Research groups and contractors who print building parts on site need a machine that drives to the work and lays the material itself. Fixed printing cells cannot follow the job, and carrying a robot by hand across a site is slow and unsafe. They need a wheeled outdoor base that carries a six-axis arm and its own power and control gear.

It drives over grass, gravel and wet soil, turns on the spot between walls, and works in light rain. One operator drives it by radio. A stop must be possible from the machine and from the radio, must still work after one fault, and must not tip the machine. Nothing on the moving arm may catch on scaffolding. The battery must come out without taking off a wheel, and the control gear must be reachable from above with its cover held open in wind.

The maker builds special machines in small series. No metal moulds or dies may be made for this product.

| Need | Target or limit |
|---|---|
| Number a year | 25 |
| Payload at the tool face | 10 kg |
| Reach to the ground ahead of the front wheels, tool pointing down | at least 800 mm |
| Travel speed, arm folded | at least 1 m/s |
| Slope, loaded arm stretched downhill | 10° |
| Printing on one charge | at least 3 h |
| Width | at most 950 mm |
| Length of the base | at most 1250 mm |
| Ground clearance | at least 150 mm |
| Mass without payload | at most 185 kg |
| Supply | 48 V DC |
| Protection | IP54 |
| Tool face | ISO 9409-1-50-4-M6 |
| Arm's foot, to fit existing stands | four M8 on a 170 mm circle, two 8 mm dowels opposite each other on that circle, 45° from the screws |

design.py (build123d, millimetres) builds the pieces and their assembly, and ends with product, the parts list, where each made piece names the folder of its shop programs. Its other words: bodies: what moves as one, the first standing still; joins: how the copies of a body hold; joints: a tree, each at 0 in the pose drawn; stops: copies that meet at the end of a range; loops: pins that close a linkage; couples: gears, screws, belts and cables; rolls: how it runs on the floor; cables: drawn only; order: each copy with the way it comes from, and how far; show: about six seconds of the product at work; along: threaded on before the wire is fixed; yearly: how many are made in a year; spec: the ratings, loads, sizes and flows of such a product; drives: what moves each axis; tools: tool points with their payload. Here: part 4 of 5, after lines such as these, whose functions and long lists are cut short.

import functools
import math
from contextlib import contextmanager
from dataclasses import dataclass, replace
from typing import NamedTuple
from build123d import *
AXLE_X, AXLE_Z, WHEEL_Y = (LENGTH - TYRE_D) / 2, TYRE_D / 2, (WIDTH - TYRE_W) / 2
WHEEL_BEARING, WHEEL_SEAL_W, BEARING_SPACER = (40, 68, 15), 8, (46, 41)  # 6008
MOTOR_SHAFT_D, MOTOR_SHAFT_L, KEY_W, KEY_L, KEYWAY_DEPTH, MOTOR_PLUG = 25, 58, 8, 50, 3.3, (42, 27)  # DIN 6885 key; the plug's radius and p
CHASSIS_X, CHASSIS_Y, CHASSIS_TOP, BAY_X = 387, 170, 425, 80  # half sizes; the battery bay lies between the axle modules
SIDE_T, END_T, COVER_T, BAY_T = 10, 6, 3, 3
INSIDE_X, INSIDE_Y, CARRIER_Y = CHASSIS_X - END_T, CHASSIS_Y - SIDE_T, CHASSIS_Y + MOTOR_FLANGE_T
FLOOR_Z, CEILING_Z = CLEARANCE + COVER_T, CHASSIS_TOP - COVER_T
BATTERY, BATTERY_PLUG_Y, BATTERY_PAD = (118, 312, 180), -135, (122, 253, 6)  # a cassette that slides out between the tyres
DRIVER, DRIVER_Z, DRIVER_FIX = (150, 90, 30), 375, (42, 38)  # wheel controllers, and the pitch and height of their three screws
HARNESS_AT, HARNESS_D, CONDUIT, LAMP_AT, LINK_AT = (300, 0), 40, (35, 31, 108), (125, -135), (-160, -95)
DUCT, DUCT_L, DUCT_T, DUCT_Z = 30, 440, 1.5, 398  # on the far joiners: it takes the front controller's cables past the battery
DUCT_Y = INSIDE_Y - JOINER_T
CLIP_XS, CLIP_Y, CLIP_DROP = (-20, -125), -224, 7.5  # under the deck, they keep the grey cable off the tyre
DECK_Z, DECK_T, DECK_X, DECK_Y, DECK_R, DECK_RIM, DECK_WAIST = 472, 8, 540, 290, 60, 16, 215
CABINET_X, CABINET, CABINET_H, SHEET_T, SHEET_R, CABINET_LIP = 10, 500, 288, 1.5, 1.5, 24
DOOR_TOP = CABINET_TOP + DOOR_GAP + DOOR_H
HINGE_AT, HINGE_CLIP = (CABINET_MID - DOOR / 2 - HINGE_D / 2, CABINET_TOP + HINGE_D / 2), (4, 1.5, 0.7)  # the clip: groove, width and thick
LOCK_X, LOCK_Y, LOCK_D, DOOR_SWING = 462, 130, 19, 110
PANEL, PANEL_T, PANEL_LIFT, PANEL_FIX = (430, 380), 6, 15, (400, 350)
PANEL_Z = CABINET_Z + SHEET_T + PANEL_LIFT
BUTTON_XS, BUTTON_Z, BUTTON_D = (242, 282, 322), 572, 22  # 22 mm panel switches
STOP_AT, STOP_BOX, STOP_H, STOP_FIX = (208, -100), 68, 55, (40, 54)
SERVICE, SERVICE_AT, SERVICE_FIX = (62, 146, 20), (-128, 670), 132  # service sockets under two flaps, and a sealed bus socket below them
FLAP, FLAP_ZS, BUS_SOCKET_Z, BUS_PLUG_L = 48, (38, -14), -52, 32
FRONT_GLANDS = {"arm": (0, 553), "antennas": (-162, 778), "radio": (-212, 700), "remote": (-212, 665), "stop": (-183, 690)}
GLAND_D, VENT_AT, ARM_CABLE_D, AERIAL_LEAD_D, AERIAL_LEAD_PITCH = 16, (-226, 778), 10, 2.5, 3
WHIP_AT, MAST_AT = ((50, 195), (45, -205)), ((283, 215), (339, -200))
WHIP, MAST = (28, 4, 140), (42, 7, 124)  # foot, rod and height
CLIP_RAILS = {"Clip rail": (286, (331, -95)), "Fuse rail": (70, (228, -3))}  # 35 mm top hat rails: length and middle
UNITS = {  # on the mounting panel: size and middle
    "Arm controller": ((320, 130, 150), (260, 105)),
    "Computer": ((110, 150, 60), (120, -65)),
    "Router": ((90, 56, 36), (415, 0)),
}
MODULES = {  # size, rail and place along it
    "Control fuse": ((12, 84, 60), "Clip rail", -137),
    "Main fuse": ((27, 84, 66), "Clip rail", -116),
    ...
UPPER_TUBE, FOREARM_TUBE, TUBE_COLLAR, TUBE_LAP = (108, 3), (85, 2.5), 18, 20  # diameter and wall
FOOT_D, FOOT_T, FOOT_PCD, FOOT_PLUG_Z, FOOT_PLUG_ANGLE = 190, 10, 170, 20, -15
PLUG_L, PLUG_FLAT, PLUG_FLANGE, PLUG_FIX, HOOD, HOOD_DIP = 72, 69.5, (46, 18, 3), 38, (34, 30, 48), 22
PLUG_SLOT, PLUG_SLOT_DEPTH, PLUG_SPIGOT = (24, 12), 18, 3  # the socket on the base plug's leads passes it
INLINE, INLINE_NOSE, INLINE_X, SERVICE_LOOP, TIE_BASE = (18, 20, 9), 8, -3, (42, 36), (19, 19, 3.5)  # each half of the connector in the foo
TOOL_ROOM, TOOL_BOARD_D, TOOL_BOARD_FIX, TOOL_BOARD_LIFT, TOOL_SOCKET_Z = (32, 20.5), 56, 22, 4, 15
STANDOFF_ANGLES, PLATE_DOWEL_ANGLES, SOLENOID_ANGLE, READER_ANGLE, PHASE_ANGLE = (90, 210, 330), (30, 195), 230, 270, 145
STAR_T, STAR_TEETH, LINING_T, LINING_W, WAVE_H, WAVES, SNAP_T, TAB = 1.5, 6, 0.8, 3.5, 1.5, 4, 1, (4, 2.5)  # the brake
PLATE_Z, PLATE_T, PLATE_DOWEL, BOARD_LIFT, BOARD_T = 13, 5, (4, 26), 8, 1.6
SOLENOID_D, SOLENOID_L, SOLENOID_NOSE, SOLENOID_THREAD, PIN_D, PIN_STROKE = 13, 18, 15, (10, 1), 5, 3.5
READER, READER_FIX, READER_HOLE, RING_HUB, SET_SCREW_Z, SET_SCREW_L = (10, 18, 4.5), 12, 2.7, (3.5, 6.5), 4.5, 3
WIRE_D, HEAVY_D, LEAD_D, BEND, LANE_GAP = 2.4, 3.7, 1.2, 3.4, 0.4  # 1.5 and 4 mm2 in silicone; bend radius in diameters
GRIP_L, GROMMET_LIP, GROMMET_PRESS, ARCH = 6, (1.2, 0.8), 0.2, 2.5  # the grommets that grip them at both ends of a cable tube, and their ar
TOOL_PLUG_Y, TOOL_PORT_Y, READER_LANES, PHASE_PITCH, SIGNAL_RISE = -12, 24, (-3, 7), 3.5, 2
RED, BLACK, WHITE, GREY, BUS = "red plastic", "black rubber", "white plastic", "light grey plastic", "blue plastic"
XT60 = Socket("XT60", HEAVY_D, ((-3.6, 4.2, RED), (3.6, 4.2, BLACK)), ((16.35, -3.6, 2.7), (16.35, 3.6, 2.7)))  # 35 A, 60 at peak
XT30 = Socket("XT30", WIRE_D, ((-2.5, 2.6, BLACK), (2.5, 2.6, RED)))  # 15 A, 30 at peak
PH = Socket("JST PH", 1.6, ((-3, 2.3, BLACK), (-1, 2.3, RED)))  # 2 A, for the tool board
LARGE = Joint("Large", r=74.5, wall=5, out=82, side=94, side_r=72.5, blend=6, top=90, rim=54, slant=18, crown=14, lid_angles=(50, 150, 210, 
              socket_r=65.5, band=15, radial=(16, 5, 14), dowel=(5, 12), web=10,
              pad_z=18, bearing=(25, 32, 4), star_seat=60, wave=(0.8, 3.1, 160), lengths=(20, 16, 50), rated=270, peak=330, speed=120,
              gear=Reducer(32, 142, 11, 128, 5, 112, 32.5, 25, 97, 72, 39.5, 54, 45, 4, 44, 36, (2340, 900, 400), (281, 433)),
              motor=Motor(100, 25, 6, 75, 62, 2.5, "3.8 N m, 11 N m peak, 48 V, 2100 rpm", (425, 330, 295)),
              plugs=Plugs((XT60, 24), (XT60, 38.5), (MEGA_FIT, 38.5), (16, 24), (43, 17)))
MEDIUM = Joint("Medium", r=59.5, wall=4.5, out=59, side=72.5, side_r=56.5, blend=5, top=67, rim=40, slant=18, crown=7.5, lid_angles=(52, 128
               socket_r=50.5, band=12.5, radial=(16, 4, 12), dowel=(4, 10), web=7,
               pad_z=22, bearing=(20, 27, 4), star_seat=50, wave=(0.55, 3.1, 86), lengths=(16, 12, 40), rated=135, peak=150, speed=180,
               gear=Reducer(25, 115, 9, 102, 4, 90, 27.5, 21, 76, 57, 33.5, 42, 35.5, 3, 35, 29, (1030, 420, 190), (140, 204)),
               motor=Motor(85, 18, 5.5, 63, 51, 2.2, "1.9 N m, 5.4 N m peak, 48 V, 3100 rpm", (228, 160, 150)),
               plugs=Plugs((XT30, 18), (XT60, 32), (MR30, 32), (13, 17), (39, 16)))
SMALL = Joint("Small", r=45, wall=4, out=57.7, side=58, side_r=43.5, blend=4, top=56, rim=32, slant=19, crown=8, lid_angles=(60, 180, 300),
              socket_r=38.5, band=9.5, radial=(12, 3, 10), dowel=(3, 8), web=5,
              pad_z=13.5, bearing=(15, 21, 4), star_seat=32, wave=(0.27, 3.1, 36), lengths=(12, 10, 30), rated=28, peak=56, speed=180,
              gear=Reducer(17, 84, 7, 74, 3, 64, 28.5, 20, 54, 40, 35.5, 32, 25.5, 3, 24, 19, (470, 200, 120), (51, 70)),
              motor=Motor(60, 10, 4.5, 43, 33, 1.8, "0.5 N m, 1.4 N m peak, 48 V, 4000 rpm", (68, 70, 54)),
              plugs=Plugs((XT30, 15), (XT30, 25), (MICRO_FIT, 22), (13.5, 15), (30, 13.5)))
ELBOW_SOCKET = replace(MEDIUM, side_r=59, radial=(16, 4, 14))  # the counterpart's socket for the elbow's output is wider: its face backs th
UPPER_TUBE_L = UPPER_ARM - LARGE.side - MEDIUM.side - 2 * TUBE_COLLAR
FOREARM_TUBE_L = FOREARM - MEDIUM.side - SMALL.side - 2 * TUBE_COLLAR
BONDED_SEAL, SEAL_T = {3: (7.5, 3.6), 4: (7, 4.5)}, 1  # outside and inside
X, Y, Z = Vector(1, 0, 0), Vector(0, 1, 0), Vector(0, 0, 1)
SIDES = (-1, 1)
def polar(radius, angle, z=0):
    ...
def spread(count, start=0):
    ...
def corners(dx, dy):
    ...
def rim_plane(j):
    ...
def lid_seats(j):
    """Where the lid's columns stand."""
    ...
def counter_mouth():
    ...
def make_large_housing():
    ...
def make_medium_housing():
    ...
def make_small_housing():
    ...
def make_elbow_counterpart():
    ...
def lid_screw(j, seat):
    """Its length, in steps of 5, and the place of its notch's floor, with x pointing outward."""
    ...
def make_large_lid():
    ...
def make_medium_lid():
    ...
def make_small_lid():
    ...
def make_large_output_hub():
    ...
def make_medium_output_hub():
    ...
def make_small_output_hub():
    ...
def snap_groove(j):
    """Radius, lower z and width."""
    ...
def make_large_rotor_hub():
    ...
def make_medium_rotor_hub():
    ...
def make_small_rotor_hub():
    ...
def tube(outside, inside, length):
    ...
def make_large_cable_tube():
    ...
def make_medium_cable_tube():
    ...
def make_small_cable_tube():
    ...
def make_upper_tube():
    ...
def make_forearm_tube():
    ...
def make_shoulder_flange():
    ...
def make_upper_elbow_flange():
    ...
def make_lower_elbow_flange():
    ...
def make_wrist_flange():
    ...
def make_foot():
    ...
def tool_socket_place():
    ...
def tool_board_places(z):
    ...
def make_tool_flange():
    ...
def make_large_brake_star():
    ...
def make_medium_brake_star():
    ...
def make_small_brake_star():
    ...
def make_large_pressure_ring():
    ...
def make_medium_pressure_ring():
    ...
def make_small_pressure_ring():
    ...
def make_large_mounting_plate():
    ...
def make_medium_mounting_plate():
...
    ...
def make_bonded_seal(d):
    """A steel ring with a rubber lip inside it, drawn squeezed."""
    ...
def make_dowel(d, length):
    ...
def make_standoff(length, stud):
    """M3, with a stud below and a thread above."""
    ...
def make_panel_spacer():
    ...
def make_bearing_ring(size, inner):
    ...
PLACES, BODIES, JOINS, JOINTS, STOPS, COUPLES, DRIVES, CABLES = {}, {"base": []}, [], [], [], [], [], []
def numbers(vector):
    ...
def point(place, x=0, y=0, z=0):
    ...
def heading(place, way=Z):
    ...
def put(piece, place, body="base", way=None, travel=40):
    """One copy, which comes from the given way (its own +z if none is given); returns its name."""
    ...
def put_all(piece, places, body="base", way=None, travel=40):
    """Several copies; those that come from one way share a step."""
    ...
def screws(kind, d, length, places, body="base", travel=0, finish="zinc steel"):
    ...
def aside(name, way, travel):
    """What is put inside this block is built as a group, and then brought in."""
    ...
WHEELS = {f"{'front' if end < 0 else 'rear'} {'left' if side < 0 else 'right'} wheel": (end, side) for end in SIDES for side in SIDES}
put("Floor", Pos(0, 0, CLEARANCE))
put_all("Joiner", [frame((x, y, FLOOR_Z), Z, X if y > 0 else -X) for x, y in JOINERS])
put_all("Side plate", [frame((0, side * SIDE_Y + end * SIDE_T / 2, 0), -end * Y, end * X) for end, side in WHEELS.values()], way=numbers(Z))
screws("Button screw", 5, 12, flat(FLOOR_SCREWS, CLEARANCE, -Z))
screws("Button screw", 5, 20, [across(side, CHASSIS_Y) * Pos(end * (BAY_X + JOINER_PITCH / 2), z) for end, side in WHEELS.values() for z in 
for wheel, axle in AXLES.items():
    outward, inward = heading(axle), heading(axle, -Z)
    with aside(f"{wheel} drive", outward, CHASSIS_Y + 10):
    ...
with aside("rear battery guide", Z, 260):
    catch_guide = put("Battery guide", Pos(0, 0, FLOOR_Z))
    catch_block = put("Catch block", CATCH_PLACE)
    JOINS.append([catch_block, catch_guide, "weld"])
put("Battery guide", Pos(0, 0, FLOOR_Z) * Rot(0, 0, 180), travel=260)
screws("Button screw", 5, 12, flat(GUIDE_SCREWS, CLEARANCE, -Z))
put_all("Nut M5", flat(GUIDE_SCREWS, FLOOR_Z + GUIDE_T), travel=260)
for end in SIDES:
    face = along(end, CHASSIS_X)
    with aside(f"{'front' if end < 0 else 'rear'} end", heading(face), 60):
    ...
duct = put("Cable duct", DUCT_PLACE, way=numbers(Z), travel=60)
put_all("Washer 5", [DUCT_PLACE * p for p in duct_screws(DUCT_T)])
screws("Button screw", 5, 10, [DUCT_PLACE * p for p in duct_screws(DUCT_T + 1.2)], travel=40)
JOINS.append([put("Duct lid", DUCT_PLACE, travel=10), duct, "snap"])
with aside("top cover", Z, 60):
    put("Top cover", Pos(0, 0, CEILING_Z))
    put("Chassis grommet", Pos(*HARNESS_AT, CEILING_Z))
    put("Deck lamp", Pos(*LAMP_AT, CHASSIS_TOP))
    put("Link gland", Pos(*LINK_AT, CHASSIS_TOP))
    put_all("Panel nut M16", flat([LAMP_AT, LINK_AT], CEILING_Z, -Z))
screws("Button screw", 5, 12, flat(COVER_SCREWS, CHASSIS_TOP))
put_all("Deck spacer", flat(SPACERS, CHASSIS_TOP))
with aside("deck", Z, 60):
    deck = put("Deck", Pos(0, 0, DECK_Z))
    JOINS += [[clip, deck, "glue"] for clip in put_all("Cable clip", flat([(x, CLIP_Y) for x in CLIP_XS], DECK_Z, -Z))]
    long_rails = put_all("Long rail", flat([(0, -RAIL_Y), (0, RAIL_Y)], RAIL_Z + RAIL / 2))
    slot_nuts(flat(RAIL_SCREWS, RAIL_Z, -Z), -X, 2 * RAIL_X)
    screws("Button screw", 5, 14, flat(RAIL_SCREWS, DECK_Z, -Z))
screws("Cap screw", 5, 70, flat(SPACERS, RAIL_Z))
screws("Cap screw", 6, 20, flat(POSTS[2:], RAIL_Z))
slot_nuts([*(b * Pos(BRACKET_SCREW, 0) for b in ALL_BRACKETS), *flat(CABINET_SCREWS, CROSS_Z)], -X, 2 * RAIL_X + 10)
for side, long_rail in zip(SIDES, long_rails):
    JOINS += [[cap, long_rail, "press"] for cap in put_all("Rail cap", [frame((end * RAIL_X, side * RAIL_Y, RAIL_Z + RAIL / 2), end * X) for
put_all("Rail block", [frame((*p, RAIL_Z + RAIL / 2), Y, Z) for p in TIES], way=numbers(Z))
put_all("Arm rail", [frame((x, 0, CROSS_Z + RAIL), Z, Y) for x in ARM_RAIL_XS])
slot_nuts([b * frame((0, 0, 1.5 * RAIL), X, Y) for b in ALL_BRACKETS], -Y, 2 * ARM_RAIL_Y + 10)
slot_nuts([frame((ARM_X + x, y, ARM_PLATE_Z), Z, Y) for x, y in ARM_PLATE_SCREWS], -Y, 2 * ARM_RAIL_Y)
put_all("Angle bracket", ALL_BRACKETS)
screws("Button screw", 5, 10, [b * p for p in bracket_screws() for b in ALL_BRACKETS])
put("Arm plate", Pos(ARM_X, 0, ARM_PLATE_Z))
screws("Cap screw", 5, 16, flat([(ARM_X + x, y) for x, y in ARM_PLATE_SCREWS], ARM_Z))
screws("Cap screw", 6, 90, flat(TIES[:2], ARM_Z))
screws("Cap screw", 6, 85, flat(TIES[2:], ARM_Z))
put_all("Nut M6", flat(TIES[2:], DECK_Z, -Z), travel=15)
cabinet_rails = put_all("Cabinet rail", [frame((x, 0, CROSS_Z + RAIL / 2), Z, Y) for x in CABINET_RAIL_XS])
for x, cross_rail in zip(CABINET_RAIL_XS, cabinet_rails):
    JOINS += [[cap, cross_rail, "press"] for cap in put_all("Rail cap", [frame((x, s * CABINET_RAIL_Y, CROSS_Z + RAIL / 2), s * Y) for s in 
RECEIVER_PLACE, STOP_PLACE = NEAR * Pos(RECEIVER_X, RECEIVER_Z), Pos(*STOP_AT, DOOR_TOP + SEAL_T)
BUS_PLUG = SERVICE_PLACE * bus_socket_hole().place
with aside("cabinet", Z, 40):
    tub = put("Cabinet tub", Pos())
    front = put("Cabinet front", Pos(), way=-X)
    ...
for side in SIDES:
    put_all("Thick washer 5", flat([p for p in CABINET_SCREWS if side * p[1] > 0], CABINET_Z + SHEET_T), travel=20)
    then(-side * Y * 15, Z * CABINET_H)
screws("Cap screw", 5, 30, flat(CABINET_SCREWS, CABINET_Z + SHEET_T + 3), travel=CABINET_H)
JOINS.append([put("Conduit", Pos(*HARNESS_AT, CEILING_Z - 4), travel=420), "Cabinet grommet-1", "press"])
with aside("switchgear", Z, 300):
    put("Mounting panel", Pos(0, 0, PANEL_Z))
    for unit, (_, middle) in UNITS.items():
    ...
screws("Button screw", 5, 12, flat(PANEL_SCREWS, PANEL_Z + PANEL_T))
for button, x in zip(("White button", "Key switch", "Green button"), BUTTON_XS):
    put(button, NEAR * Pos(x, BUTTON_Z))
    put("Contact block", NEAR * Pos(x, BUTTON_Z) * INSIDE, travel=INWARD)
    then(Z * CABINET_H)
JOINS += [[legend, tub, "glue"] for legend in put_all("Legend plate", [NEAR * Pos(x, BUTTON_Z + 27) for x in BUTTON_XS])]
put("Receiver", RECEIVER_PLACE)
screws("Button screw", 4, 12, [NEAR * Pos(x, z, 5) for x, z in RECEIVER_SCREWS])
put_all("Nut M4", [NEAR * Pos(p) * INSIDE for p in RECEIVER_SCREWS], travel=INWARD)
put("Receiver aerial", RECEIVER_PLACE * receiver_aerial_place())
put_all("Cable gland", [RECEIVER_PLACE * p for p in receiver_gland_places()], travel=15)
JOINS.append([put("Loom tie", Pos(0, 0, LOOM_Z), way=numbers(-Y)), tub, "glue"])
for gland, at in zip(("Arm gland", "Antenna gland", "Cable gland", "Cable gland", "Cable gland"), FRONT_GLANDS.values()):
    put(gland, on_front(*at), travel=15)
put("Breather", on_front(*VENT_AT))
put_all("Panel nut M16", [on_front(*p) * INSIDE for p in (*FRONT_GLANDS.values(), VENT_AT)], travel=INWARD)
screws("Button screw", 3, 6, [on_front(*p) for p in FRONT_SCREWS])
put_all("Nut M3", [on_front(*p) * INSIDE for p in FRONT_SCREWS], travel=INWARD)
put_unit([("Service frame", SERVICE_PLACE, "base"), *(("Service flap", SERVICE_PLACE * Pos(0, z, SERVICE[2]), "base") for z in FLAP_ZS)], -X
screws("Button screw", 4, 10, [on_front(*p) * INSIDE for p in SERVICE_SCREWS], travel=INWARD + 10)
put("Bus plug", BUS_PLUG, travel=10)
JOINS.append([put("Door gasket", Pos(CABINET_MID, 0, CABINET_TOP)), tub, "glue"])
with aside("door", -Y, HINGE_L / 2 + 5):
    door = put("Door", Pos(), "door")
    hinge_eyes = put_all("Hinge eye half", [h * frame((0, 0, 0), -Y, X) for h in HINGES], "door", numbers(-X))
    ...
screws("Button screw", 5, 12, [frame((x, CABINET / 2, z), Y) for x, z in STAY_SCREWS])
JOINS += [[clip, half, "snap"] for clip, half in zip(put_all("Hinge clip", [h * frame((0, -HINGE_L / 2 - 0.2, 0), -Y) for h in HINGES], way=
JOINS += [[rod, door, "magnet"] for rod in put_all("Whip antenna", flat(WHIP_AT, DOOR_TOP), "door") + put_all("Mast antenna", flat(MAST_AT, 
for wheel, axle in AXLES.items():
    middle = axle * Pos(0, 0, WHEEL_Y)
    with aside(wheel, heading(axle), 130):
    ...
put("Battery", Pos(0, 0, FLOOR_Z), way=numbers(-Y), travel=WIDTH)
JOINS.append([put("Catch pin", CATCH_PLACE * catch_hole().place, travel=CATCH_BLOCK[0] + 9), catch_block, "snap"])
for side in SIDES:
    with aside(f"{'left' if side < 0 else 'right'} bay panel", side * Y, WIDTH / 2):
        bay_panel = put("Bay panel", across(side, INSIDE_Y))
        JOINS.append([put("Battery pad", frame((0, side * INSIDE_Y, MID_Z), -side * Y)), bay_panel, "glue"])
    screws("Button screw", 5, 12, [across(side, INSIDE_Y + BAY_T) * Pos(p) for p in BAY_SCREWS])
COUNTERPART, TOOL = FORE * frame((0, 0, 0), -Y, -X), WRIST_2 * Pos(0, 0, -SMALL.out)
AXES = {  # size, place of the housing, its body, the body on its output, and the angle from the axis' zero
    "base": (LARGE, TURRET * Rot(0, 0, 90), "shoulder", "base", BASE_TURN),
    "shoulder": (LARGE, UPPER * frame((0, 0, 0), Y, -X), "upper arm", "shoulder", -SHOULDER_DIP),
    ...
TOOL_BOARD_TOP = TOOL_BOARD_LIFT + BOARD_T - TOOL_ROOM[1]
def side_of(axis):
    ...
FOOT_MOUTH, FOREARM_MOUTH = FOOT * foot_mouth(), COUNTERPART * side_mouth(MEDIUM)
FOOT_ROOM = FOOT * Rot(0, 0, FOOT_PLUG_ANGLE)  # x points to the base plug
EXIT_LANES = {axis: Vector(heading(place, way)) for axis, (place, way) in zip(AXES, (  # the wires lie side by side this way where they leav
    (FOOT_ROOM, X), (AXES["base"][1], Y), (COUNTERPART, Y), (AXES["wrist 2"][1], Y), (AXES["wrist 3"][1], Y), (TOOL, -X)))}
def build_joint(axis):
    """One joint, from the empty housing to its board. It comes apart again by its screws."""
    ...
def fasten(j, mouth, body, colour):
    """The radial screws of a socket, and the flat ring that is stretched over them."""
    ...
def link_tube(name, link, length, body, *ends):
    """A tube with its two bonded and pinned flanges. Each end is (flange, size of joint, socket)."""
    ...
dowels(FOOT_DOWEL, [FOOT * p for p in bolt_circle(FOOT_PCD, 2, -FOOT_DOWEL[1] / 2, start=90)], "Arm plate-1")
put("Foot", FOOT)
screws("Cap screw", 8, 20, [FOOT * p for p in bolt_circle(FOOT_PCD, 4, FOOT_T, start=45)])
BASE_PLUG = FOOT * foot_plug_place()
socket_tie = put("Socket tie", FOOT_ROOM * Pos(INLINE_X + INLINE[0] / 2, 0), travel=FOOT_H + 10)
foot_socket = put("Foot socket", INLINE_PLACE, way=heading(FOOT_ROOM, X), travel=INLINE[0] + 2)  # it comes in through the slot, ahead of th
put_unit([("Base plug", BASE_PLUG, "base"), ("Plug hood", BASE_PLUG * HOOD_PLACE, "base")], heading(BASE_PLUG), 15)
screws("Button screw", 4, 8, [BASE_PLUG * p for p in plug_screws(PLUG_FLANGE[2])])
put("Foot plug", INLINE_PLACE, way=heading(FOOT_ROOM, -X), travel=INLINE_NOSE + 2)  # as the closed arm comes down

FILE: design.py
with aside("arm", Z, 40):
    with aside("base joint", Z, 40):
        build_joint("base")
    with aside("shoulder joint", heading(side_of("base")), 40):
        build_joint("shoulder")
    fasten(LARGE, side_of("base"), "shoulder", "grey")
    link_tube("Upper tube", UPPER_TUBE, UPPER_TUBE_L, "upper arm", ("Shoulder flange", LARGE, side_of("shoulder")), ("Upper elbow flange", MEDIUM, side_of("elbow")))
    fasten(LARGE, side_of("shoulder"), "upper arm", "black")
    with aside("elbow joint", heading(side_of("shoulder")), 40):
        build_joint("elbow")
    fasten(MEDIUM, side_of("elbow"), "upper arm", "black")
    put("Elbow counterpart", COUNTERPART, "forearm")
    fasten(ELBOW_SOCKET, COUNTERPART * counter_mouth(), "forearm", "grey")
    link_tube("Forearm tube", FOREARM_TUBE, FOREARM_TUBE_L, "forearm", ("Lower elbow flange", MEDIUM, FOREARM_MOUTH), ("Wrist flange", SMALL, side_of("wrist 1")))
    fasten(MEDIUM, FOREARM_MOUTH, "forearm", "black")
    for wrist, body, colour in (("wrist 1", "forearm", "black"), ("wrist 2", "wrist 1", "grey"), ("wrist 3", "wrist 2", "grey")):
        with aside(f"{wrist} joint", heading(side_of(wrist), -Z), 30):
            build_joint(wrist)
        fasten(SMALL, side_of(wrist), body, colour)
    with aside("tool flange", heading(TOOL, -Z), 30):
        put("Tool flange", TOOL, "flange")
        put("Tool socket", TOOL * tool_socket_place(), "flange")
        put_all(f"Standoff {TOOL_BOARD_LIFT}", [TOOL * p for p in tool_board_places(-TOOL_ROOM[1])], "flange")
        put("Tool board", TOOL * Pos(0, 0, TOOL_BOARD_TOP - BOARD_T), "flange")
        screws("Button screw", 3, 4, [TOOL * p for p in tool_board_places(TOOL_BOARD_TOP)], "flange")
    fasten(SMALL, TOOL, "flange", "black")
    for size, place, body in (*(a[:3] for a in AXES.values()), (MEDIUM, COUNTERPART, "forearm")):
        put(f"{size.name} lid gasket", place * rim_plane(size).location, body, heading(place), 60)
        put(f"{size.name} lid", place, body, travel=50)
        notches = [lid_screw(size, seat) for seat in lid_seats(size)]
        put_all("Bonded seal M3", [place * floor for _, floor in notches], body, travel=12)
        for long in sorted({length for length, _ in notches}):
            screws("Cap screw", 3, long, [place * floor * Pos(0, 0, SEAL_T) for length, floor in notches if length == long], body)
fasten(LARGE, FOOT_MOUTH, "base", "light")


# ======== Cables

def cable(d, finish, corners_along, radius=0):
    """Straight runs through (body, point) corners, joined by bends. A plain point is on the base."""
    bodies, points = zip(*((c[0], Vector(c[1])) if isinstance(c, tuple) and isinstance(c[0], str) else ("base", Vector(c)) for c in corners_along))
    runs = [b - a for a, b in zip(points, points[1:])]
    room_for = [run.length * (0.95 if k in (0, len(runs) - 1) else 0.5) for k, run in enumerate(runs)]
    through = [(bodies[0], points[0], runs[0])]
    for k, (a, b) in enumerate(zip(runs, runs[1:])):
        back = min((radius or BEND * d) * math.tan(math.radians(a.get_angle(b)) / 2), *room_for[k:k + 2])
        ends = [(-a.normalized() * back, a), (b.normalized() * back, b)] if back > 1.5 else [(Vector(), a.normalized() + b.normalized())]
        through += [(bodies[k + 1], points[k + 1] + shift, way) for shift, way in ends if (points[k + 1] + shift - through[-1][1]).length > 0.3]
    through.append((bodies[-1], points[-1], runs[-1]))
    CABLES.append({"d": d, "finish": finish, "through": [[body, numbers(p), numbers(way.normalized())] for body, p, way in through]})


# ---- In the arm. A way is a list of (body, point, the direction in which the three wires lie side by side).

def station(body, place, at, across_way):
    return body, Vector(point(place, *at)), Vector(heading(place, across_way))


def on_board(axis, socket, left=0, height=SIGNAL_RISE):
    """Where a lead leaves its plug."""
    j, place, own = AXES[axis][:3]
    return own, point(place * Pos(0, 0, j.board_top) * board_sockets(j)[socket], 0, left, height)


def plugs_at(axis, end):
    """The supply's two wires and the bus pair, at a board's "tube" or "side" end."""
    socket = getattr(AXES[axis][0].plugs, end)[0]
    return [*(on_board(axis, end, left, height) for left, height, _ in socket.leads), on_board(axis, f"{end}_bus")]


def tube_way(axis):
    """From over a joint's board down its cable tube, where the wires twist between the two grommets."""
    (j, place, own, driven, _), lanes_out = AXES[axis], EXIT_LANES[axis]
    upper = [station(own, place, (0, 0, z), X) for z in (j.board_top + j.plugs.tube[0].leads[0][1] + ARCH, j.plate_z - 10, j.plate_z - 16)]
    lower = [(driven, Vector(point(place, z=j.tube_z + z)), lanes_out) for z in (14, 8)]
    (_, top, lanes_in), end = upper[-1], lower[0][1]
    halfway = lanes_in + lanes_out if (lanes_in + lanes_out).length > 0.3 else lanes_in.cross(end - top)
    return [*upper, (own, (top + end) / 2, halfway.normalized()), *lower]


def side_way(axis):
    """From over a board's notch down past the stator to the side socket."""
    j, place, own = AXES[axis][:3]
    return [station(own, place, (j.wire_x, 0, z), Y) for z in (j.board_top + j.plugs.side[0].leads[0][1], 0)]


def chain(socket, first, way, last=()):
    """48 V, the return and the bus pair, from the first plugs along a way to the last."""
    for k, ((lane, d), colour) in enumerate(zip(lanes(socket.wire), (*(colour for *_, colour in socket.leads), BUS))):
        cable(d, colour, [first[k], *((body, p + across_way * lane) for body, p, across_way in way), *last[k:k + 1]])


def twist(first, second):
    """Two ways joined in a link's tube, with three stations between them if the wires change sides."""
    (body, a, way), (_, b, _) = first[-1], second[0]
    stations = [(body, a + (b - a) * t, v) for t, v in ((0.25, way), (0.5, way.cross((b - a).normalized())), (0.75, second[0][2]))]
    return first + (stations if way.dot(second[0][2]) < 0 else []) + second


loop_x, loop_y = SERVICE_LOOP  # the base joint's lead is plugged in while the arm hangs 80 over the foot, and then lies in this loop
loop = [((0, 0, FOOT_PLUG_Z), X), ((0, loop_y, FOOT_PLUG_Z), X + Y), ((-loop_x, loop_y, (FOOT_PLUG_Z + INLINE_Z) / 2), Y - X), ((-loop_x, 0, INLINE_Z), -X - Y), ((INLINE_X - INLINE[0], 0, INLINE_Z), -Y)]
chain(XT60, plugs_at("base", "tube"), tube_way("base") + [station("base", FOOT_ROOM, *corner) for corner in loop])
pigtail = [station("base", FOOT_ROOM, (x, 0, z), -Y) for x, z in ((INLINE_X + INLINE[0], INLINE_Z), (27, INLINE_Z), (54, FOOT_PLUG_Z), (PLUG_FLAT - PLUG_SPIGOT, FOOT_PLUG_Z))]
chain(XT60, [("base", pigtail[0][1] + pigtail[0][2] * lane) for lane, _ in lanes(HEAVY_D)], pigtail[1:])
for socket, inner, outer in ((XT60, "shoulder", "base"), (XT30, "wrist 1", "wrist 2"), (XT30, "wrist 2", "wrist 3")):
    chain(socket, plugs_at(inner, "tube"), tube_way(inner) + side_way(outer)[::-1], plugs_at(outer, "side"))
chain(XT60, plugs_at("shoulder", "side"), twist(side_way("shoulder"), side_way("elbow")[::-1]), plugs_at("elbow", "side"))
bend_at = station("forearm", COUNTERPART, (0, 0, 0), Y)
chain(XT30, plugs_at("elbow", "tube"), twist(tube_way("elbow") + [bend_at], side_way("wrist 1")[::-1]), plugs_at("wrist 1", "side"))
outlet = [station("flange", TOOL, (0, y, TOOL_BOARD_TOP + SIGNAL_RISE), -X) for y in (0, TOOL_PLUG_Y)]
chain(PH, [on_board("wrist 3", "tube_bus", left) for left in (*(lead[0] for lead in PH.leads), 2)], tube_way("wrist 3") + outlet)
cable(2, GREY, [("flange", point(TOOL, 0, y, TOOL_BOARD_TOP + 1.5)) for y in (TOOL_PORT_Y, SMALL.r - 11.5)])

for axis, (j, place, own, *_) in AXES.items():
    turned, socket, low = place * Rot(0, 0, PHASE_ANGLE), j.plugs.motor[0], j.stack_top + j.motor.winding - 1.3
    for k, (left, height, colour) in enumerate(socket.leads):  # phases, through the sleeve's pocket and outside the brake star
        way = ((j.winding_r, low), (j.phase_r, low), (j.phase_r, j.board_top + height))
        cable(socket.wire, colour, [*((own, point(turned, r, (k - 1) * PHASE_PITCH, z)) for r, z in way), on_board(axis, "motor", left, height)])
    for s, colour in zip(SIDES, (RED, BLACK)):  # brake solenoid
        z = j.plate_top + SOLENOID_L - 0.8
        way = [(own, point(place * Rot(0, 0, SOLENOID_ANGLE), j.pin_r - x, s / 2, z)) for x in (SOLENOID_D / 2, SOLENOID_D)]
        cable(0.9, colour, [*way, on_board(axis, "brake", s / 2, 4.3)])
    for head, lane, z in zip(("motor_head", "output_head"), READER_LANES, (j.plate_z - READER[2] / 2, j.plate_top + READER[2] / 2)):
        way = ((j.disc_r + 1 + READER[0] / 2, z), (j.reader_lead_r, z), (j.reader_lead_r, j.board_top + SIGNAL_RISE))
        cable(LEAD_D, GREY, [*((own, point(place * Rot(0, 0, READER_ANGLE), r, lane, height)) for r, height in way), on_board(axis, head)])

# ---- In the cabinet and the chassis
LEVELS, LOW_LEVELS, BOW = iter(range(691, 800, 3)), iter(range(658, 691, 3)), 30  # each cable crosses the cabinet at its own height; those between modules lie low
FUSE, CONTROL_FUSE, RELAY, CONVERTER, BLOCK_48, BLOCK_24 = "Main fuse", "Control fuse", "Safety relay", "Converter", "Terminal block", "Branch fuses"
DRIVER_X, DRIVER_PLUG_Z = INSIDE_X - DRIVER[2], DRIVER_Z + 14
RISER_LANES = [*(polar(10, a) for a in spread(5)), Vector(), polar(12, 252)]


def terminal(module, side, dx=0, dy=0, copy=0):
    """On the near (-1) or far (+1) shoulder of a module on the clip rail."""
    (_, depth, height), clip_rail, *xs = MODULES[module]
    x, y = CLIP_RAILS[clip_rail][1]
    return [Vector(x + xs[copy] + dx, y + side * (depth / 2 - 9) + dy, PANEL_Z + PANEL_T + height - 18)]


def port(unit, dx, side):
    """On the rim of a unit's top."""
    size, (x, y) = UNITS[unit]
    return [Vector(x + dx, y + side * (size[1] / 2 - 9), PANEL_Z + PANEL_T + size[2])]


def riser(k, *way):
    """From a place in the chassis to the k-th lane through the two grommets."""
    return [*map(Vector, way), Vector(*HARNESS_AT, Vector(way[-1]).Z) + RISER_LANES[k]]


def past_battery(y, z, lane, d, end_x):
    """From the front controller through the duct, in a lane (from its floor, and over its lower wall), and back to y."""
    inside = DUCT_Y - DUCT_T - lane[0], DUCT_Z - DUCT / 2 + DUCT_T + d / 2 + lane[1]
    return [(-DRIVER_X, y, z), (35 - DRIVER_X, y, z), *((s * (DUCT_L / 2 + 25), *inside) for s in SIDES), *((x, y, z) for x in end_x)]


def wire(d, finish, first, second):
    """Up from the end of one way, across, and down to the end of the other."""
    level = max(next(LEVELS), *(way[-1].Z + 2 * BEND * d for way in (first, second)))
    cable(d, finish, [*first, *(Vector(way[-1].X, way[-1].Y, level) for way in (first, second)), *second[::-1]])


def jumper(d, finish, first, second, side):
    """From module to module, low over their tops, and bowed to one side round the wires that rise between."""
    level = next(LOW_LEVELS)
    a, b = (Vector(way[0].X, way[0].Y, level) for way in (first, second))
    cable(d, finish, [*first, a, (a + b) / 2 + Y * side * min(BOW, (b - a).length / 3), b, *second])


for s, colour, lane, goal in ((1, RED, 2, terminal(FUSE, 1)), (-1, BLACK, 3, terminal(BLOCK_48, 1, 18))):
    pole = Vector(-s * 9, BATTERY_PLUG_Y, FLOOR_Z + BATTERY[2] + 14)
    wire(6, colour, riser(lane, pole, pole + Z * (30 + 4 * s)), goal)
wire(5.5, RED, terminal(FUSE, -1, 6), terminal("Contactor", -1, 8))
wire(5.5, RED, terminal("Contactor", 1), terminal("Contactor", 1, copy=1))
wire(5.5, RED, terminal("Contactor", -1, copy=1), terminal(BLOCK_48, -1, -16))
wire(3, RED, terminal("Contactor", 1, 12), terminal("Precharge", 1, -4))
wire(3, RED, terminal("Precharge", -1), terminal(BLOCK_48, -1, -8))
wire(3, RED, terminal(FUSE, -1, -6), terminal(CONTROL_FUSE, 1))
wire(3, RED, terminal(CONTROL_FUSE, -1, 0, -4), terminal(CONVERTER, -1, -10))
wire(3, BLACK, terminal(BLOCK_48, -1), terminal(CONVERTER, -1, 10))
for dz, colour, goal in ((-8, RED, terminal(CONTROL_FUSE, -1, 0, 4)), (8, BLACK, terminal(BLOCK_48, -1, 14))):  # charging
    wire(3, colour, [Vector(x, SERVICE_AT[0] - dz, SERVICE_AT[1]) for x in (CABINET_X, 50)], goal)
wire(9, BLACK, riser(0, (DRIVER_X, 0, DRIVER_PLUG_Z)), terminal(BLOCK_48, 1, 6))
wire(9, BLACK, riser(1, *past_battery(9.5, DRIVER_PLUG_Z, (17, 0), 9, ())), terminal(BLOCK_48, 1, -6))
wire(9, BLACK, port("Arm controller", 120, -1), terminal(BLOCK_48, 1, -18))
for dx, colour in ((-8, RED), (8, BLACK)):
    jumper(3, colour, terminal(CONVERTER, 1, dx), terminal(BLOCK_24, -1, dx), 1)
BRANCHES = (  # the eight fused ways of the 24 V rail
    port("Computer", 40, 1), port("Router", 35, -1), port("Arm controller", 100, -1), riser(4, (*LAMP_AT, CHASSIS_TOP - 16), (*LAMP_AT, 380)),
    terminal(RELAY, 1, -18, -4),  # the relay itself, the buttons and the receiver
    terminal(RELAY, 1, -10, -4),  # delayed contacts 1 and 2: the coils
    terminal(RELAY, 1, -18, 4),  # delayed contact 3: the wheel brakes
    terminal(RELAY, 1, -2, 4),  # the instant contacts, and the wheel controllers' logic
)
for k, load in enumerate(BRANCHES):
    wire(3.5, GREY, load, terminal(BLOCK_24, 1, 7.5 * (k - 3.5)))
for dx, coil in ((-2, terminal("Contactor", 1, -15)), (6, terminal("Precharge", 1, 4, -4)), (14, terminal("Contactor", 1, -15, -4, copy=1))):  # from delayed contacts 1, 1 and 2
    jumper(3.5, GREY, coil, terminal(RELAY, 1, dx, -4), -1)
jumper(3.5, GREY, terminal("Contactor", 1, -15, 4, copy=1), terminal("Precharge", 1, 4, 4), 1)  # the second coil returns through the timed contact
FEEDBACK = [terminal(RELAY, -1, -16, -4), *(terminal("Contactor", -1, -15, 4 * s, copy) for copy in (0, 1) for s in SIDES), *(terminal("Precharge", -1, 5.5 * s) for s in SIDES), terminal(RELAY, -1, -16, 4)]
for first, second in zip(FEEDBACK[::2], FEEDBACK[1::2]):  # the three mirror contacts, in series in the relay's reset loop
    jumper(2.2, WHITE, first, second, -1)
wire(4, RED, riser(6, (DRIVER_X, -38, DRIVER_PLUG_Z + 8)), terminal(RELAY, 1, -10, 4))  # the wheel brakes' supply from delayed contact 3, in a sheath of its own
wire(3.5, GREY, port("Arm controller", 80, -1), terminal(RELAY, 1, 14, 4))  # the stop inputs; to the wheel controllers with the 24 V of their logic
wire(5, GREY, riser(5, (DRIVER_X, -25, DRIVER_PLUG_Z)), terminal(RELAY, 1, 6, 4))
for x, goal in zip(BUTTON_XS, (terminal(RELAY, -1, -6, -4), terminal(CONVERTER, -1), terminal(RELAY, -1, 6, -4))):
    wire(3.5, GREY, [Vector(x, y + SHEET_T - CABINET / 2, BUTTON_Z) for y in (42, 70)], goal)
wire(5, BUS, port("Computer", 20, 1), port("Arm controller", -120, -1))
wire(5, BUS, port("Computer", 0, 1), port("Router", -35, -1))
for dz, goal in ((8, port("Computer", -20, 1)), (-8, port("Computer", 30, -1))):  # the service unit's network and bus sockets
    wire(5, BUS, [Vector(x, SERVICE_AT[0], SERVICE_AT[1] + dz) for x in (CABINET_X, 50 - dz)], goal)
for d, colour, y, dz, lane in ((5, BUS, 40, 0, (9.3, 0)), (5, GREY, 55, 0, (3.5, 0)), (4, RED, 47.5, 8, (6.4, 4.2))):  # from controller to controller: CAN, logic and stop, the brakes' supply
    cable(d, colour, past_battery(y, DRIVER_PLUG_Z + dz, lane, d, (DRIVER_X - 35, DRIVER_X)))
for end, side in WHEELS.values():  # phases, brake and encoder in one sheath
    low, high, x = AXLE_Z + MOTOR_PLUG[0], DRIVER_Z - DRIVER[1] / 2, INSIDE_X - DRIVER[2] / 2
    cable(8, "orange plastic", [(end * p, side * MOTOR_PLUG[1], z) for p, z in ((AXLE_X, low), (AXLE_X, low + 15), (x, high - 15), (x, high))])


# ---- Outside
def entry_way(gland, out, inside, dy=0, dz=0):
    """Straight through a gland of the cabinet's front, from x = out to x = inside."""
    y, z = FRONT_GLANDS[gland]
    return [Vector(x, y + dy, z + dz) for x in (out, inside)]


def to_relay(d, outside, goal):
    level = max(next(LEVELS), goal[0].Z + 60)
    cable(d, BLACK, [*outside, Vector(goal[0].X, goal[0].Y - 60, level), Vector(goal[0].X, goal[0].Y, level), *goal], 28)


arm_way = entry_way("arm", -45, 54)
arm_y = UNITS["Arm controller"][1][1]
cable(ARM_CABLE_D, GREY, [*(point(BASE_PLUG * HOOD_PLACE, z=HOOD[2] + z) for z in (0, 20)), *arm_way, (54, arm_y, arm_way[0].Z), (100, arm_y, arm_way[0].Z)])
stop_gland = Vector(STOP_AT[0] - STOP_BOX / 2 - 18, STOP_AT[1], DOOR_TOP + SEAL_T + 14)
to_relay(6, [("door", stop_gland), ("door", stop_gland - X * 40), ("door", (60, -135, DOOR_TOP + 8)), (-60, -135, DOOR_TOP + 8), (-60, -138, 720), (-28, -172, 660), (-22, -165, 515),
             (-50, -200, 515), *entry_way("stop", -52, 90)], terminal(RELAY, -1, -5, 4))
radio, remote = (Vector(point(RECEIVER_PLACE * p, z=-10)) for p in receiver_gland_places())
wall_y = -CABINET / 2 - 9
loom = [Vector(p) for p in ((300, wall_y, 705), (225, wall_y, 705), (205, wall_y, 630), (56, wall_y, 630), (58, wall_y, 790), (32, wall_y - 33, 790), (34, wall_y - 25, 580))]
to_relay(6, [radio, radio - Z * 74, (325, -275, 604), *loom, (-42, -232, 580), *entry_way("radio", -42, 90)], terminal(RELAY, -1, 5, 4))
remote_way, bus_port = entry_way("remote", -58, 70), port("Computer", -40, 1)[0]
cable(6, BLACK, [remote, remote - Z * 60, (316, -277, 612), *(p - Vector(0, 8, 7) for p in loom), (-56, -234, 570), *remote_way, (bus_port.X, bus_port.Y, remote_way[0].Z), bus_port], 28)
for k, ((x, y), foot_d) in enumerate((*((p, WHIP[0]) for p in WHIP_AT), *((p, MAST[0]) for p in MAST_AT))):
    dy, dz = corners(AERIAL_LEAD_PITCH, AERIAL_LEAD_PITCH)[k]
    z, out_y, goal = DOOR_TOP + 1.5, FRONT_GLANDS["antennas"][0] + 9 - 4 * k, port("Router", 18 * k - 27, 1)[0]
    turn_at = Vector(min(x, 76), out_y, z)
    toward = (turn_at - Vector(x, y, z)).normalized()
    way = entry_way("antennas", -26 - 3 * k, 80, dy, dz)
    cable(AERIAL_LEAD_D, BLACK, [("door", Vector(x, y, z) + toward * foot_d / 2), ("door", turn_at), (way[0].X, out_y, z), *way, (goal.X, goal.Y, way[0].Z), goal], 15)
bus_plug, under_deck = Vector(point(BUS_PLUG, z=BUS_PLUG_L)), DECK_Z - CLIP_DROP

cable(5, GREY, [bus_plug, bus_plug - X * 22, (-85, -70, 545), (-50, -95, under_deck), (25, CLIP_Y, under_deck), (-175, CLIP_Y, under_deck), (*LINK_AT, under_deck), (*LINK_AT, DRIVER_PLUG_Z),
                (-300, -40, DRIVER_PLUG_Z), (-DRIVER_X, -40, DRIVER_PLUG_Z)])


def copies(name, piece):
    return [place * piece for place in PLACES[name]]


if __name__ == "__main__":
    assembly = Compound(children=[
        *copies("Floor", make_floor()),  # Floor
        *copies("Joiner", make_joiner()),  # Joiner
        *copies("Hub carrier", make_hub_carrier()),  # Hub carrier
        *copies("Wheel bearing outer", make_bearing_ring(WHEEL_BEARING, inner=False)),  # Wheel bearing outer
        *copies("Wheel bearing inner", make_bearing_ring(WHEEL_BEARING, inner=True)),  # Wheel bearing inner
        *copies("Bearing spacer", make_bearing_spacer()),  # Bearing spacer
        *copies("Wheel seal", make_wheel_seal()),  # Wheel seal
        *copies("Wheel hub", make_wheel_hub()),  # Wheel hub
        *copies("Hub circlip", make_snap_ring(2 * HUB_GROOVE[0], *HUB_CLIP)),  # Hub circlip
        *copies("Hub cap", make_hub_cap()),  # Hub cap
        *copies("Side plate", make_side_plate()),  # Side plate
        *copies("Gearmotor", make_gearmotor()),  # Gearmotor
        *copies("Gearmotor shaft", make_gearmotor_shaft()),  # Gearmotor shaft
        *copies("Battery guide", make_battery_guide()),  # Battery guide
        *copies("Catch block", make_catch_block()),  # Catch block
        *copies("Catch pin", make_catch_pin()),  # Catch pin
        *copies("End plate", make_end_plate()),  # End plate
        *copies("Wheel controller", make_wheel_controller()),  # Wheel controller
        *copies("Post block", make_post_block()),  # Post block
        *copies("Deck post", make_deck_post()),  # Deck post
        *copies("Cable duct", make_cable_duct()),  # Cable duct
        *copies("Duct lid", make_duct_lid()),  # Duct lid
        *copies("Top cover", make_top_cover()),  # Top cover
        *copies("Chassis grommet", make_grommet(COVER_T)),  # Chassis grommet
        *copies("Deck lamp", make_knob(14)),  # Deck lamp
        *copies("Link gland", make_gland(5)),  # Link gland
        *copies("Panel nut M16", make_panel_nut(GLAND_D)),  # Panel nut M16
        *copies("Deck spacer", make_deck_spacer()),  # Deck spacer
        *copies("Deck", make_deck()),  # Deck
        *copies("Cable clip", make_cable_clip()),  # Cable clip
        *copies("Long rail", make_long_rail()),  # Long rail
        *copies("Slot nut", make_slot_nut()),  # Slot nut
        *copies("Rail cap", make_rail_cap()),  # Rail cap
        *copies("Rail block", make_rail_block()),  # Rail block
        *copies("Arm rail", make_arm_rail()),  # Arm rail
        *copies("Angle bracket", make_angle_bracket()),  # Angle bracket
        *copies("Arm plate", make_arm_plate()),  # Arm plate
        *copies("Cabinet rail", make_cabinet_rail()),  # Cabinet rail
        *copies("Cabinet tub", make_cabinet_tub()),  # Cabinet tub
        *copies("Cabinet front", make_cabinet_front()),  # Cabinet front
        *copies("Cabinet back", make_cabinet_back()),  # Cabinet back
        *copies("Hinge pin half", make_hinge_half(with_pin=True)),  # Hinge pin half
        *copies("Stay block", make_stay_block()),  # Stay block
        *copies("Stay bracket", make_stay_bracket()),  # Stay bracket
        *copies("Floor plug", make_knob(16)),  # Floor plug
        *copies("Cabinet grommet", make_grommet(SHEET_T)),  # Cabinet grommet
        *copies("Panel spacer", make_panel_spacer()),  # Panel spacer
        *copies("Thick washer 5", tube(15, 5.3, 3)),  # Thick washer 5
        *copies("Conduit", make_conduit()),  # Conduit
        *copies("Mounting panel", make_mounting_panel()),  # Mounting panel
        *copies("Arm controller", make_unit("Arm controller")),  # Arm controller
        *copies("Computer", make_unit("Computer")),  # Computer
        *copies("Router", make_unit("Router")),  # Router
        *copies("Clip rail", make_clip_rail("Clip rail")),  # Clip rail
        *copies("Fuse rail", make_clip_rail("Fuse rail")),  # Fuse rail
        *copies("Control fuse", make_module("Control fuse")),  # Control fuse
        *copies("Main fuse", make_module("Main fuse")),  # Main fuse
        *copies("Contactor", make_module("Contactor")),  # Contactor
        *copies("Safety relay", make_module("Safety relay")),  # Safety relay
        *copies("Precharge", make_module("Precharge")),  # Precharge
        *copies("Converter", make_module("Converter")),  # Converter
        *copies("Terminal block", make_module("Terminal block")),  # Terminal block
        *copies("Branch fuses", make_module("Branch fuses")),  # Branch fuses
        *copies("White button", make_button(keyed=False)),  # White button
        *copies("Contact block", make_contact_block()),  # Contact block
        *copies("Key switch", make_button(keyed=True)),  # Key switch
        *copies("Green button", make_button(keyed=False)),  # Green button
        *copies("Legend plate", make_legend_plate()),  # Legend plate
        *copies("Receiver", make_receiver()),  # Receiver
        *copies("Receiver aerial", make_receiver_aerial()),  # Receiver aerial
        *copies("Cable gland", make_gland(6)),  # Cable gland
        *copies("Loom tie", make_loom_tie()),  # Loom tie
        *copies("Arm gland", make_gland(ARM_CABLE_D)),  # Arm gland
        *copies("Antenna gland", make_antenna_gland()),  # Antenna gland
        *copies("Breather", make_knob(12)),  # Breather
        *copies("Service frame", make_service_frame()),  # Service frame
        *copies("Service flap", make_service_flap()),  # Service flap
        *copies("Bus plug", make_bus_plug()),  # Bus plug
        *copies("Door gasket", make_door_gasket()),  # Door gasket
        *copies("Door", make_door()),  # Door
        *copies("Hinge eye half", make_hinge_half(with_pin=False)),  # Hinge eye half
        *copies("Door stay", make_door_stay()),  # Door stay
        *copies("Stop gasket", make_stop_gasket()),  # Stop gasket
        *copies("Stop base", make_stop_base()),  # Stop base
        *copies("Stop cover", make_stop_cover()),  # Stop cover
        *copies("Stop collar", make_stop_collar()),  # Stop collar
        *copies("Stop head", make_stop_head()),  # Stop head
        *copies("Lock body", make_lock_body()),  # Lock body
        *copies("Lock insert", make_lock_insert()),  # Lock insert
        *copies("Lock nut", make_panel_nut(LOCK_D)),  # Lock nut
        *copies("Lock tongue", make_lock_tongue()),  # Lock tongue
        *copies("Washer 5", tube(15, 5.3, 1.2)),  # Washer 5
        *copies("Hinge clip", make_snap_ring(*HINGE_CLIP)),  # Hinge clip
        *copies("Whip antenna", make_antenna(*WHIP)),  # Whip antenna
        *copies("Mast antenna", make_antenna(*MAST)),  # Mast antenna
        *copies("Tyre", make_tyre()),  # Tyre
        *copies("Inner tube", make_inner_tube()),  # Inner tube
        *copies("Rim half", make_rim_half()),  # Rim half
        *copies("Inner rim half", make_inner_rim_half()),  # Inner rim half
        *copies("Washer 12", tube(24, 13, 2.5)),  # Washer 12
        *copies("Battery", make_battery()),  # Battery
        *copies("Bay panel", make_bay_panel()),  # Bay panel
        *copies("Battery pad", make_battery_pad()),  # Battery pad
        *copies("Foot", make_foot()),  # Foot
        *copies("Socket tie", make_socket_tie()),  # Socket tie
        *copies("Foot socket", make_foot_socket()),  # Foot socket
        *copies("Foot plug", make_foot_plug()),  # Foot plug
        *copies("Base plug", make_base_plug()),  # Base plug
        *copies("Plug hood", make_plug_hood()),  # Plug hood
        *copies("Large housing", make_large_housing()),  # Large housing
        *copies("Large stator", make_stator(LARGE)),  # Large stator
        *copies("Large windings", make_windings(LARGE)),  # Large windings
        *copies("Large reducer", make_reducer_housing(LARGE)),  # Large reducer
        *copies("Large reducer output", make_reducer_output(LARGE)),  # Large reducer output
        *copies("Large reducer input", make_reducer_input(LARGE)),  # Large reducer input
        *copies("Large rotor hub", make_large_rotor_hub()),  # Large rotor hub
        *copies("Large rotor", make_rotor(LARGE)),  # Large rotor
        *copies("Large brake star", make_large_brake_star()),  # Large brake star
        *copies("Large lining", make_lining(LARGE)),  # Large lining
        *copies("Large pressure ring", make_large_pressure_ring()),  # Large pressure ring
        *copies("Large wave spring", make_wave_spring(LARGE)),  # Large wave spring
        *copies("Large snap ring", make_snap_ring(2 * snap_groove(LARGE)[0], 4, SNAP_T)),  # Large snap ring
        *copies("Large encoder disc", make_encoder_disc(LARGE)),  # Large encoder disc
        *copies("Standoff 13", make_standoff(PLATE_Z, 6)),  # Standoff 13
        *copies("Large mounting plate", make_large_mounting_plate()),  # Large mounting plate
        *copies("Large tube bearing outer", make_bearing_ring(LARGE.bearing, inner=False)),  # Large tube bearing outer
        *copies("Large tube bearing inner", make_bearing_ring(LARGE.bearing, inner=True)),  # Large tube bearing inner
        *copies("Brake solenoid", make_solenoid()),  # Brake solenoid
        *copies("Brake pin", make_brake_pin()),  # Brake pin
        *copies("Motor read head", make_read_head(tapped=True)),  # Motor read head
        *copies("Output read head", make_read_head(tapped=False)),  # Output read head
        *copies("Standoff 8", make_standoff(BOARD_LIFT, 11)),  # Standoff 8
        *copies("Large output hub", make_large_output_hub()),  # Large output hub
        *copies("Large cable tube", make_large_cable_tube()),  # Large cable tube
        *copies("Large tube grommet", make_tube_grommet(LARGE, HEAVY_D)),  # Large tube grommet
        *copies("Large board grommet", make_board_grommet(LARGE, HEAVY_D)),  # Large board grommet
        *copies("Large encoder ring", make_encoder_ring(LARGE)),  # Large encoder ring
        *copies("Large drive board", make_large_drive_board()),  # Large drive board
        *copies("Large wear ring", make_large_wear_ring()),  # Large wear ring
        *copies("Large seal foam", make_large_seal_foam()),  # Large seal foam
        *copies("Large grey ring", make_large_flat_ring()),  # Large grey ring
        *copies("Upper tube", make_upper_tube()),  # Upper tube
        *copies("Shoulder flange", make_shoulder_flange()),  # Shoulder flange
        *copies("Upper elbow flange", make_upper_elbow_flange()),  # Upper elbow flange
        *copies("Large black ring", make_large_flat_ring()),  # Large black ring
        *copies("Large light ring", make_large_flat_ring()),  # Large light ring
        *copies("Medium housing", make_medium_housing()),  # Medium housing
        *copies("Medium stator", make_stator(MEDIUM)),  # Medium stator
        *copies("Medium windings", make_windings(MEDIUM)),  # Medium windings
        *copies("Medium reducer", make_reducer_housing(MEDIUM)),  # Medium reducer
        *copies("Medium reducer output", make_reducer_output(MEDIUM)),  # Medium reducer output
        *copies("Medium reducer input", make_reducer_input(MEDIUM)),  # Medium reducer input
        *copies("Medium rotor hub", make_medium_rotor_hub()),  # Medium rotor hub
        *copies("Medium rotor", make_rotor(MEDIUM)),  # Medium rotor
        *copies("Medium brake star", make_medium_brake_star()),  # Medium brake star
        *copies("Medium lining", make_lining(MEDIUM)),  # Medium lining
        *copies("Medium pressure ring", make_medium_pressure_ring()),  # Medium pressure ring
        *copies("Medium wave spring", make_wave_spring(MEDIUM)),  # Medium wave spring
        *copies("Medium snap ring", make_snap_ring(2 * snap_groove(MEDIUM)[0], 4, SNAP_T)),  # Medium snap ring
        *copies("Medium encoder disc", make_encoder_disc(MEDIUM)),  # Medium encoder disc
        *copies("Medium mounting plate", make_medium_mounting_plate()),  # Medium mounting plate
        *copies("Medium tube bearing outer", make_bearing_ring(MEDIUM.bearing, inner=False)),  # Medium tube bearing outer
        *copies("Medium tube bearing inner", make_bearing_ring(MEDIUM.bearing, inner=True)),  # Medium tube bearing inner
        *copies("Medium output hub", make_medium_output_hub()),  # Medium output hub
        *copies("Medium cable tube", make_medium_cable_tube()),  # Medium cable tube
        *copies("Medium tube grommet", make_tube_grommet(MEDIUM, WIRE_D)),  # Medium tube grommet
        *copies("Medium board grommet", make_board_grommet(MEDIUM, WIRE_D)),  # Medium board grommet
        *copies("Medium encoder ring", make_encoder_ring(MEDIUM)),  # Medium encoder ring
        *copies("Medium drive board", make_medium_drive_board()),  # Medium drive board
        *copies("Medium wear ring", make_medium_wear_ring()),  # Medium wear ring
        *copies("Medium seal foam", make_medium_seal_foam()),  # Medium seal foam
        *copies("Medium black ring", make_medium_flat_ring()),  # Medium black ring
        *copies("Elbow counterpart", make_elbow_counterpart()),  # Elbow counterpart
        *copies("Medium grey ring", make_medium_grey_ring()),  # Medium grey ring
        *copies("Forearm tube", make_forearm_tube()),  # Forearm tube
        *copies("Lower elbow flange", make_lower_elbow_flange()),  # Lower elbow flange
        *copies("Wrist flange", make_wrist_flange()),  # Wrist flange
        *copies("Small housing", make_small_housing()),  # Small housing
        *copies("Small stator", make_stator(SMALL)),  # Small stator
        *copies("Small windings", make_windings(SMALL)),  # Small windings
        *copies("Small reducer", make_reducer_housing(SMALL)),  # Small reducer
        *copies("Small reducer output", make_reducer_output(SMALL)),  # Small reducer output
        *copies("Small reducer input", make_reducer_input(SMALL)),  # Small reducer input
        *copies("Small rotor hub", make_small_rotor_hub()),  # Small rotor hub
        *copies("Small rotor", make_rotor(SMALL)),  # Small rotor
        *copies("Small brake star", make_small_brake_star()),  # Small brake star
        *copies("Small lining", make_lining(SMALL)),  # Small lining
        *copies("Small pressure ring", make_small_pressure_ring()),  # Small pressure ring
        *copies("Small wave spring", make_wave_spring(SMALL)),  # Small wave spring
        *copies("Small snap ring", make_snap_ring(2 * snap_groove(SMALL)[0], 4, SNAP_T)),  # Small snap ring
        *copies("Small encoder disc", make_encoder_disc(SMALL)),  # Small encoder disc
        *copies("Small mounting plate", make_small_mounting_plate()),  # Small mounting plate
        *copies("Small tube bearing outer", make_bearing_ring(SMALL.bearing, inner=False)),  # Small tube bearing outer
        *copies("Small tube bearing inner", make_bearing_ring(SMALL.bearing, inner=True)),  # Small tube bearing inner
        *copies("Small output hub", make_small_output_hub()),  # Small output hub
        *copies("Small cable tube", make_small_cable_tube()),  # Small cable tube
        *copies("Small tube grommet", make_tube_grommet(SMALL, WIRE_D)),  # Small tube grommet
        *copies("Small board grommet", make_board_grommet(SMALL, WIRE_D)),  # Small board grommet
        *copies("Tool lead tube grommet", make_tube_grommet(SMALL, PH.wire)),  # Tool lead tube grommet
        *copies("Tool lead board grommet", make_board_grommet(SMALL, PH.wire)),  # Tool lead board grommet
        *copies("Small encoder ring", make_encoder_ring(SMALL)),  # Small encoder ring
        *copies("Small drive board", make_small_drive_board()),  # Small drive board
        *copies("Small wear ring", make_small_wear_ring()),  # Small wear ring
        *copies("Small seal foam", make_small_seal_foam()),  # Small seal foam
        *copies("Small black ring", make_small_flat_ring()),  # Small black ring
        *copies("Small grey ring", make_small_flat_ring()),  # Small grey ring
        *copies("Tool flange", make_tool_flange()),  # Tool flange
        *copies("Tool socket", make_tool_socket()),  # Tool socket
        *copies("Standoff 4", make_standoff(TOOL_BOARD_LIFT, 5)),  # Standoff 4
        *copies("Tool board", make_tool_board()),  # Tool board
        *copies("Large lid gasket", make_large_lid_gasket()),  # Large lid gasket
        *copies("Large lid", make_large_lid()),  # Large lid
        *copies("Medium lid gasket", make_medium_lid_gasket()),  # Medium lid gasket
        *copies("Medium lid", make_medium_lid()),  # Medium lid
        *copies("Small lid gasket", make_small_lid_gasket()),  # Small lid gasket
        *copies("Small lid", make_small_lid()),  # Small lid
        *copies("Stay screw", make_stay_screw()),  # Stay screw
        *copies("Bonded seal M3", make_bonded_seal(3)),  # Bonded seal M3
        *copies("Bonded seal M4", make_bonded_seal(4)),  # Bonded seal M4
        *copies("Nut M3", make_nut(3)),  # Nut M3
        *copies("Nut M4", make_nut(4)),  # Nut M4
        *copies("Nut M5", make_nut(5)),  # Nut M5
        *copies("Nut M6", make_nut(6)),  # Nut M6
        *copies("Button screw M3x4", make_button_screw(3, 4)),  # Button screw M3x4
        *copies("Button screw M3x6", make_button_screw(3, 6)),  # Button screw M3x6
        *copies("Button screw M4x6", make_button_screw(4, 6)),  # Button screw M4x6
        *copies("Button screw M4x8", make_button_screw(4, 8)),  # Button screw M4x8
        *copies("Button screw M4x10", make_button_screw(4, 10)),  # Button screw M4x10
        *copies("Button screw M4x12", make_button_screw(4, 12)),  # Button screw M4x12
        *copies("Button screw M5x8", make_button_screw(5, 8)),  # Button screw M5x8
        *copies("Button screw M5x10", make_button_screw(5, 10)),  # Button screw M5x10
        *copies("Button screw M5x12", make_button_screw(5, 12)),  # Button screw M5x12
        *copies("Button screw M5x14", make_button_screw(5, 14)),  # Button screw M5x14
        *copies("Button screw M5x16", make_button_screw(5, 16)),  # Button screw M5x16
        *copies("Button screw M5x20", make_button_screw(5, 20)),  # Button screw M5x20
        *copies("Cap screw M2.5x14", make_cap_screw(2.5, 14)),  # Cap screw M2.5x14
        *copies("Cap screw M3x6", make_cap_screw(3, 6)),  # Cap screw M3x6
        *copies("Cap screw M3x10", make_cap_screw(3, 10)),  # Cap screw M3x10
        *copies("Cap screw M3x12", make_cap_screw(3, 12)),  # Cap screw M3x12
        *copies("Cap screw M3x20", make_cap_screw(3, 20)),  # Cap screw M3x20
        *copies("Cap screw M3x25", make_cap_screw(3, 25)),  # Cap screw M3x25
        *copies("Cap screw M3x30", make_cap_screw(3, 30)),  # Cap screw M3x30
        *copies("Cap screw M3x40", make_cap_screw(3, 40)),  # Cap screw M3x40
        *copies("Cap screw M3x55", make_cap_screw(3, 55)),  # Cap screw M3x55
        *copies("Cap screw M4x12", make_cap_screw(4, 12)),  # Cap screw M4x12
        *copies("Cap screw M4x16", make_cap_screw(4, 16)),  # Cap screw M4x16
        *copies("Cap screw M4x50", make_cap_screw(4, 50)),  # Cap screw M4x50
        *copies("Cap screw M5x10", make_cap_screw(5, 10)),  # Cap screw M5x10
        *copies("Cap screw M5x16", make_cap_screw(5, 16)),  # Cap screw M5x16
        *copies("Cap screw M5x20", make_cap_screw(5, 20)),  # Cap screw M5x20
        *copies("Cap screw M5x30", make_cap_screw(5, 30)),  # Cap screw M5x30
        *copies("Cap screw M5x70", make_cap_screw(5, 70)),  # Cap screw M5x70
        *copies("Cap screw M6x20", make_cap_screw(6, 20)),  # Cap screw M6x20
        *copies("Cap screw M6x30", make_cap_screw(6, 30)),  # Cap screw M6x30
        *copies("Cap screw M6x45", make_cap_screw(6, 45)),  # Cap screw M6x45
        *copies("Cap screw M6x85", make_cap_screw(6, 85)),  # Cap screw M6x85
        *copies("Cap screw M6x90", make_cap_screw(6, 90)),  # Cap screw M6x90
        *copies("Cap screw M8x20", make_cap_screw(8, 20)),  # Cap screw M8x20
        *copies("Dowel 3x8", make_dowel(3, 8)),  # Dowel 3x8
        *copies("Dowel 4x6", make_dowel(4, 6)),  # Dowel 4x6
        *copies("Dowel 4x10", make_dowel(4, 10)),  # Dowel 4x10
        *copies("Dowel 4x26", make_dowel(4, 26)),  # Dowel 4x26
        *copies("Dowel 5x12", make_dowel(5, 12)),  # Dowel 5x12
        *copies("Dowel 8x10", make_dowel(8, 10)),  # Dowel 8x10
        *copies("Hex bolt M12x20", make_hex_bolt(12, 20)),  # Hex bolt M12x20
        *copies("Set screw M2.5x3", make_set_screw(2.5, 3)),  # Set screw M2.5x3
        *copies("Sunk screw M3x10", make_sunk_screw(3, 10)),  # Sunk screw M3x10
        *copies("Sunk screw M4x12", make_sunk_screw(4, 12)),  # Sunk screw M4x12
        *copies("Sunk screw M4x14", make_sunk_screw(4, 14)),  # Sunk screw M4x14
        *copies("Sunk screw M5x14", make_sunk_screw(5, 14)),  # Sunk screw M5x14
    ])


def made(name, material, finish, **more):
    return {name: {"folder": name.lower().replace(" ", "_"), "material": material, "finish": finish, **more}}


def bought(name, what, material, finish, grams, **more):
    return {name: {"bought": what, "material": material, "finish": finish, "grams": grams, **more}}


ALUMINIUM, PROFILE, SHEET = "aluminium 6061-T6", "aluminium 6063-T6", "steel DC01"
ARM_GREY, LID_BLUE, CABINET_GREY, BRIGHT, DARK = "#5c5955 paint", "#8fb0d4 paint", "#b9bab4 paint", "anodised aluminium", "#2b2c2a paint"
BLACK_ANODISED, RING_GREY = "#1e1e1e anodised aluminium", "#55524f rubber"


def grommet_pieces(name, j, wire):
    holes = "three holes for wires of {}, {} and {}".format(*(d for _, d in lanes(wire)))
    return {**bought(f"{name} tube grommet", f"split grommet for a {j.tube_bore} bore, {holes}", "rubber", "black rubber", round(j.tube_bore ** 2 / 180, 1)),
            **bought(f"{name} board grommet", f"split strain relief grommet for a {j.board_bore} hole in a {BOARD_T} panel, {holes}", "rubber", "black rubber", round(j.tube_bore ** 2 / 130, 1))}
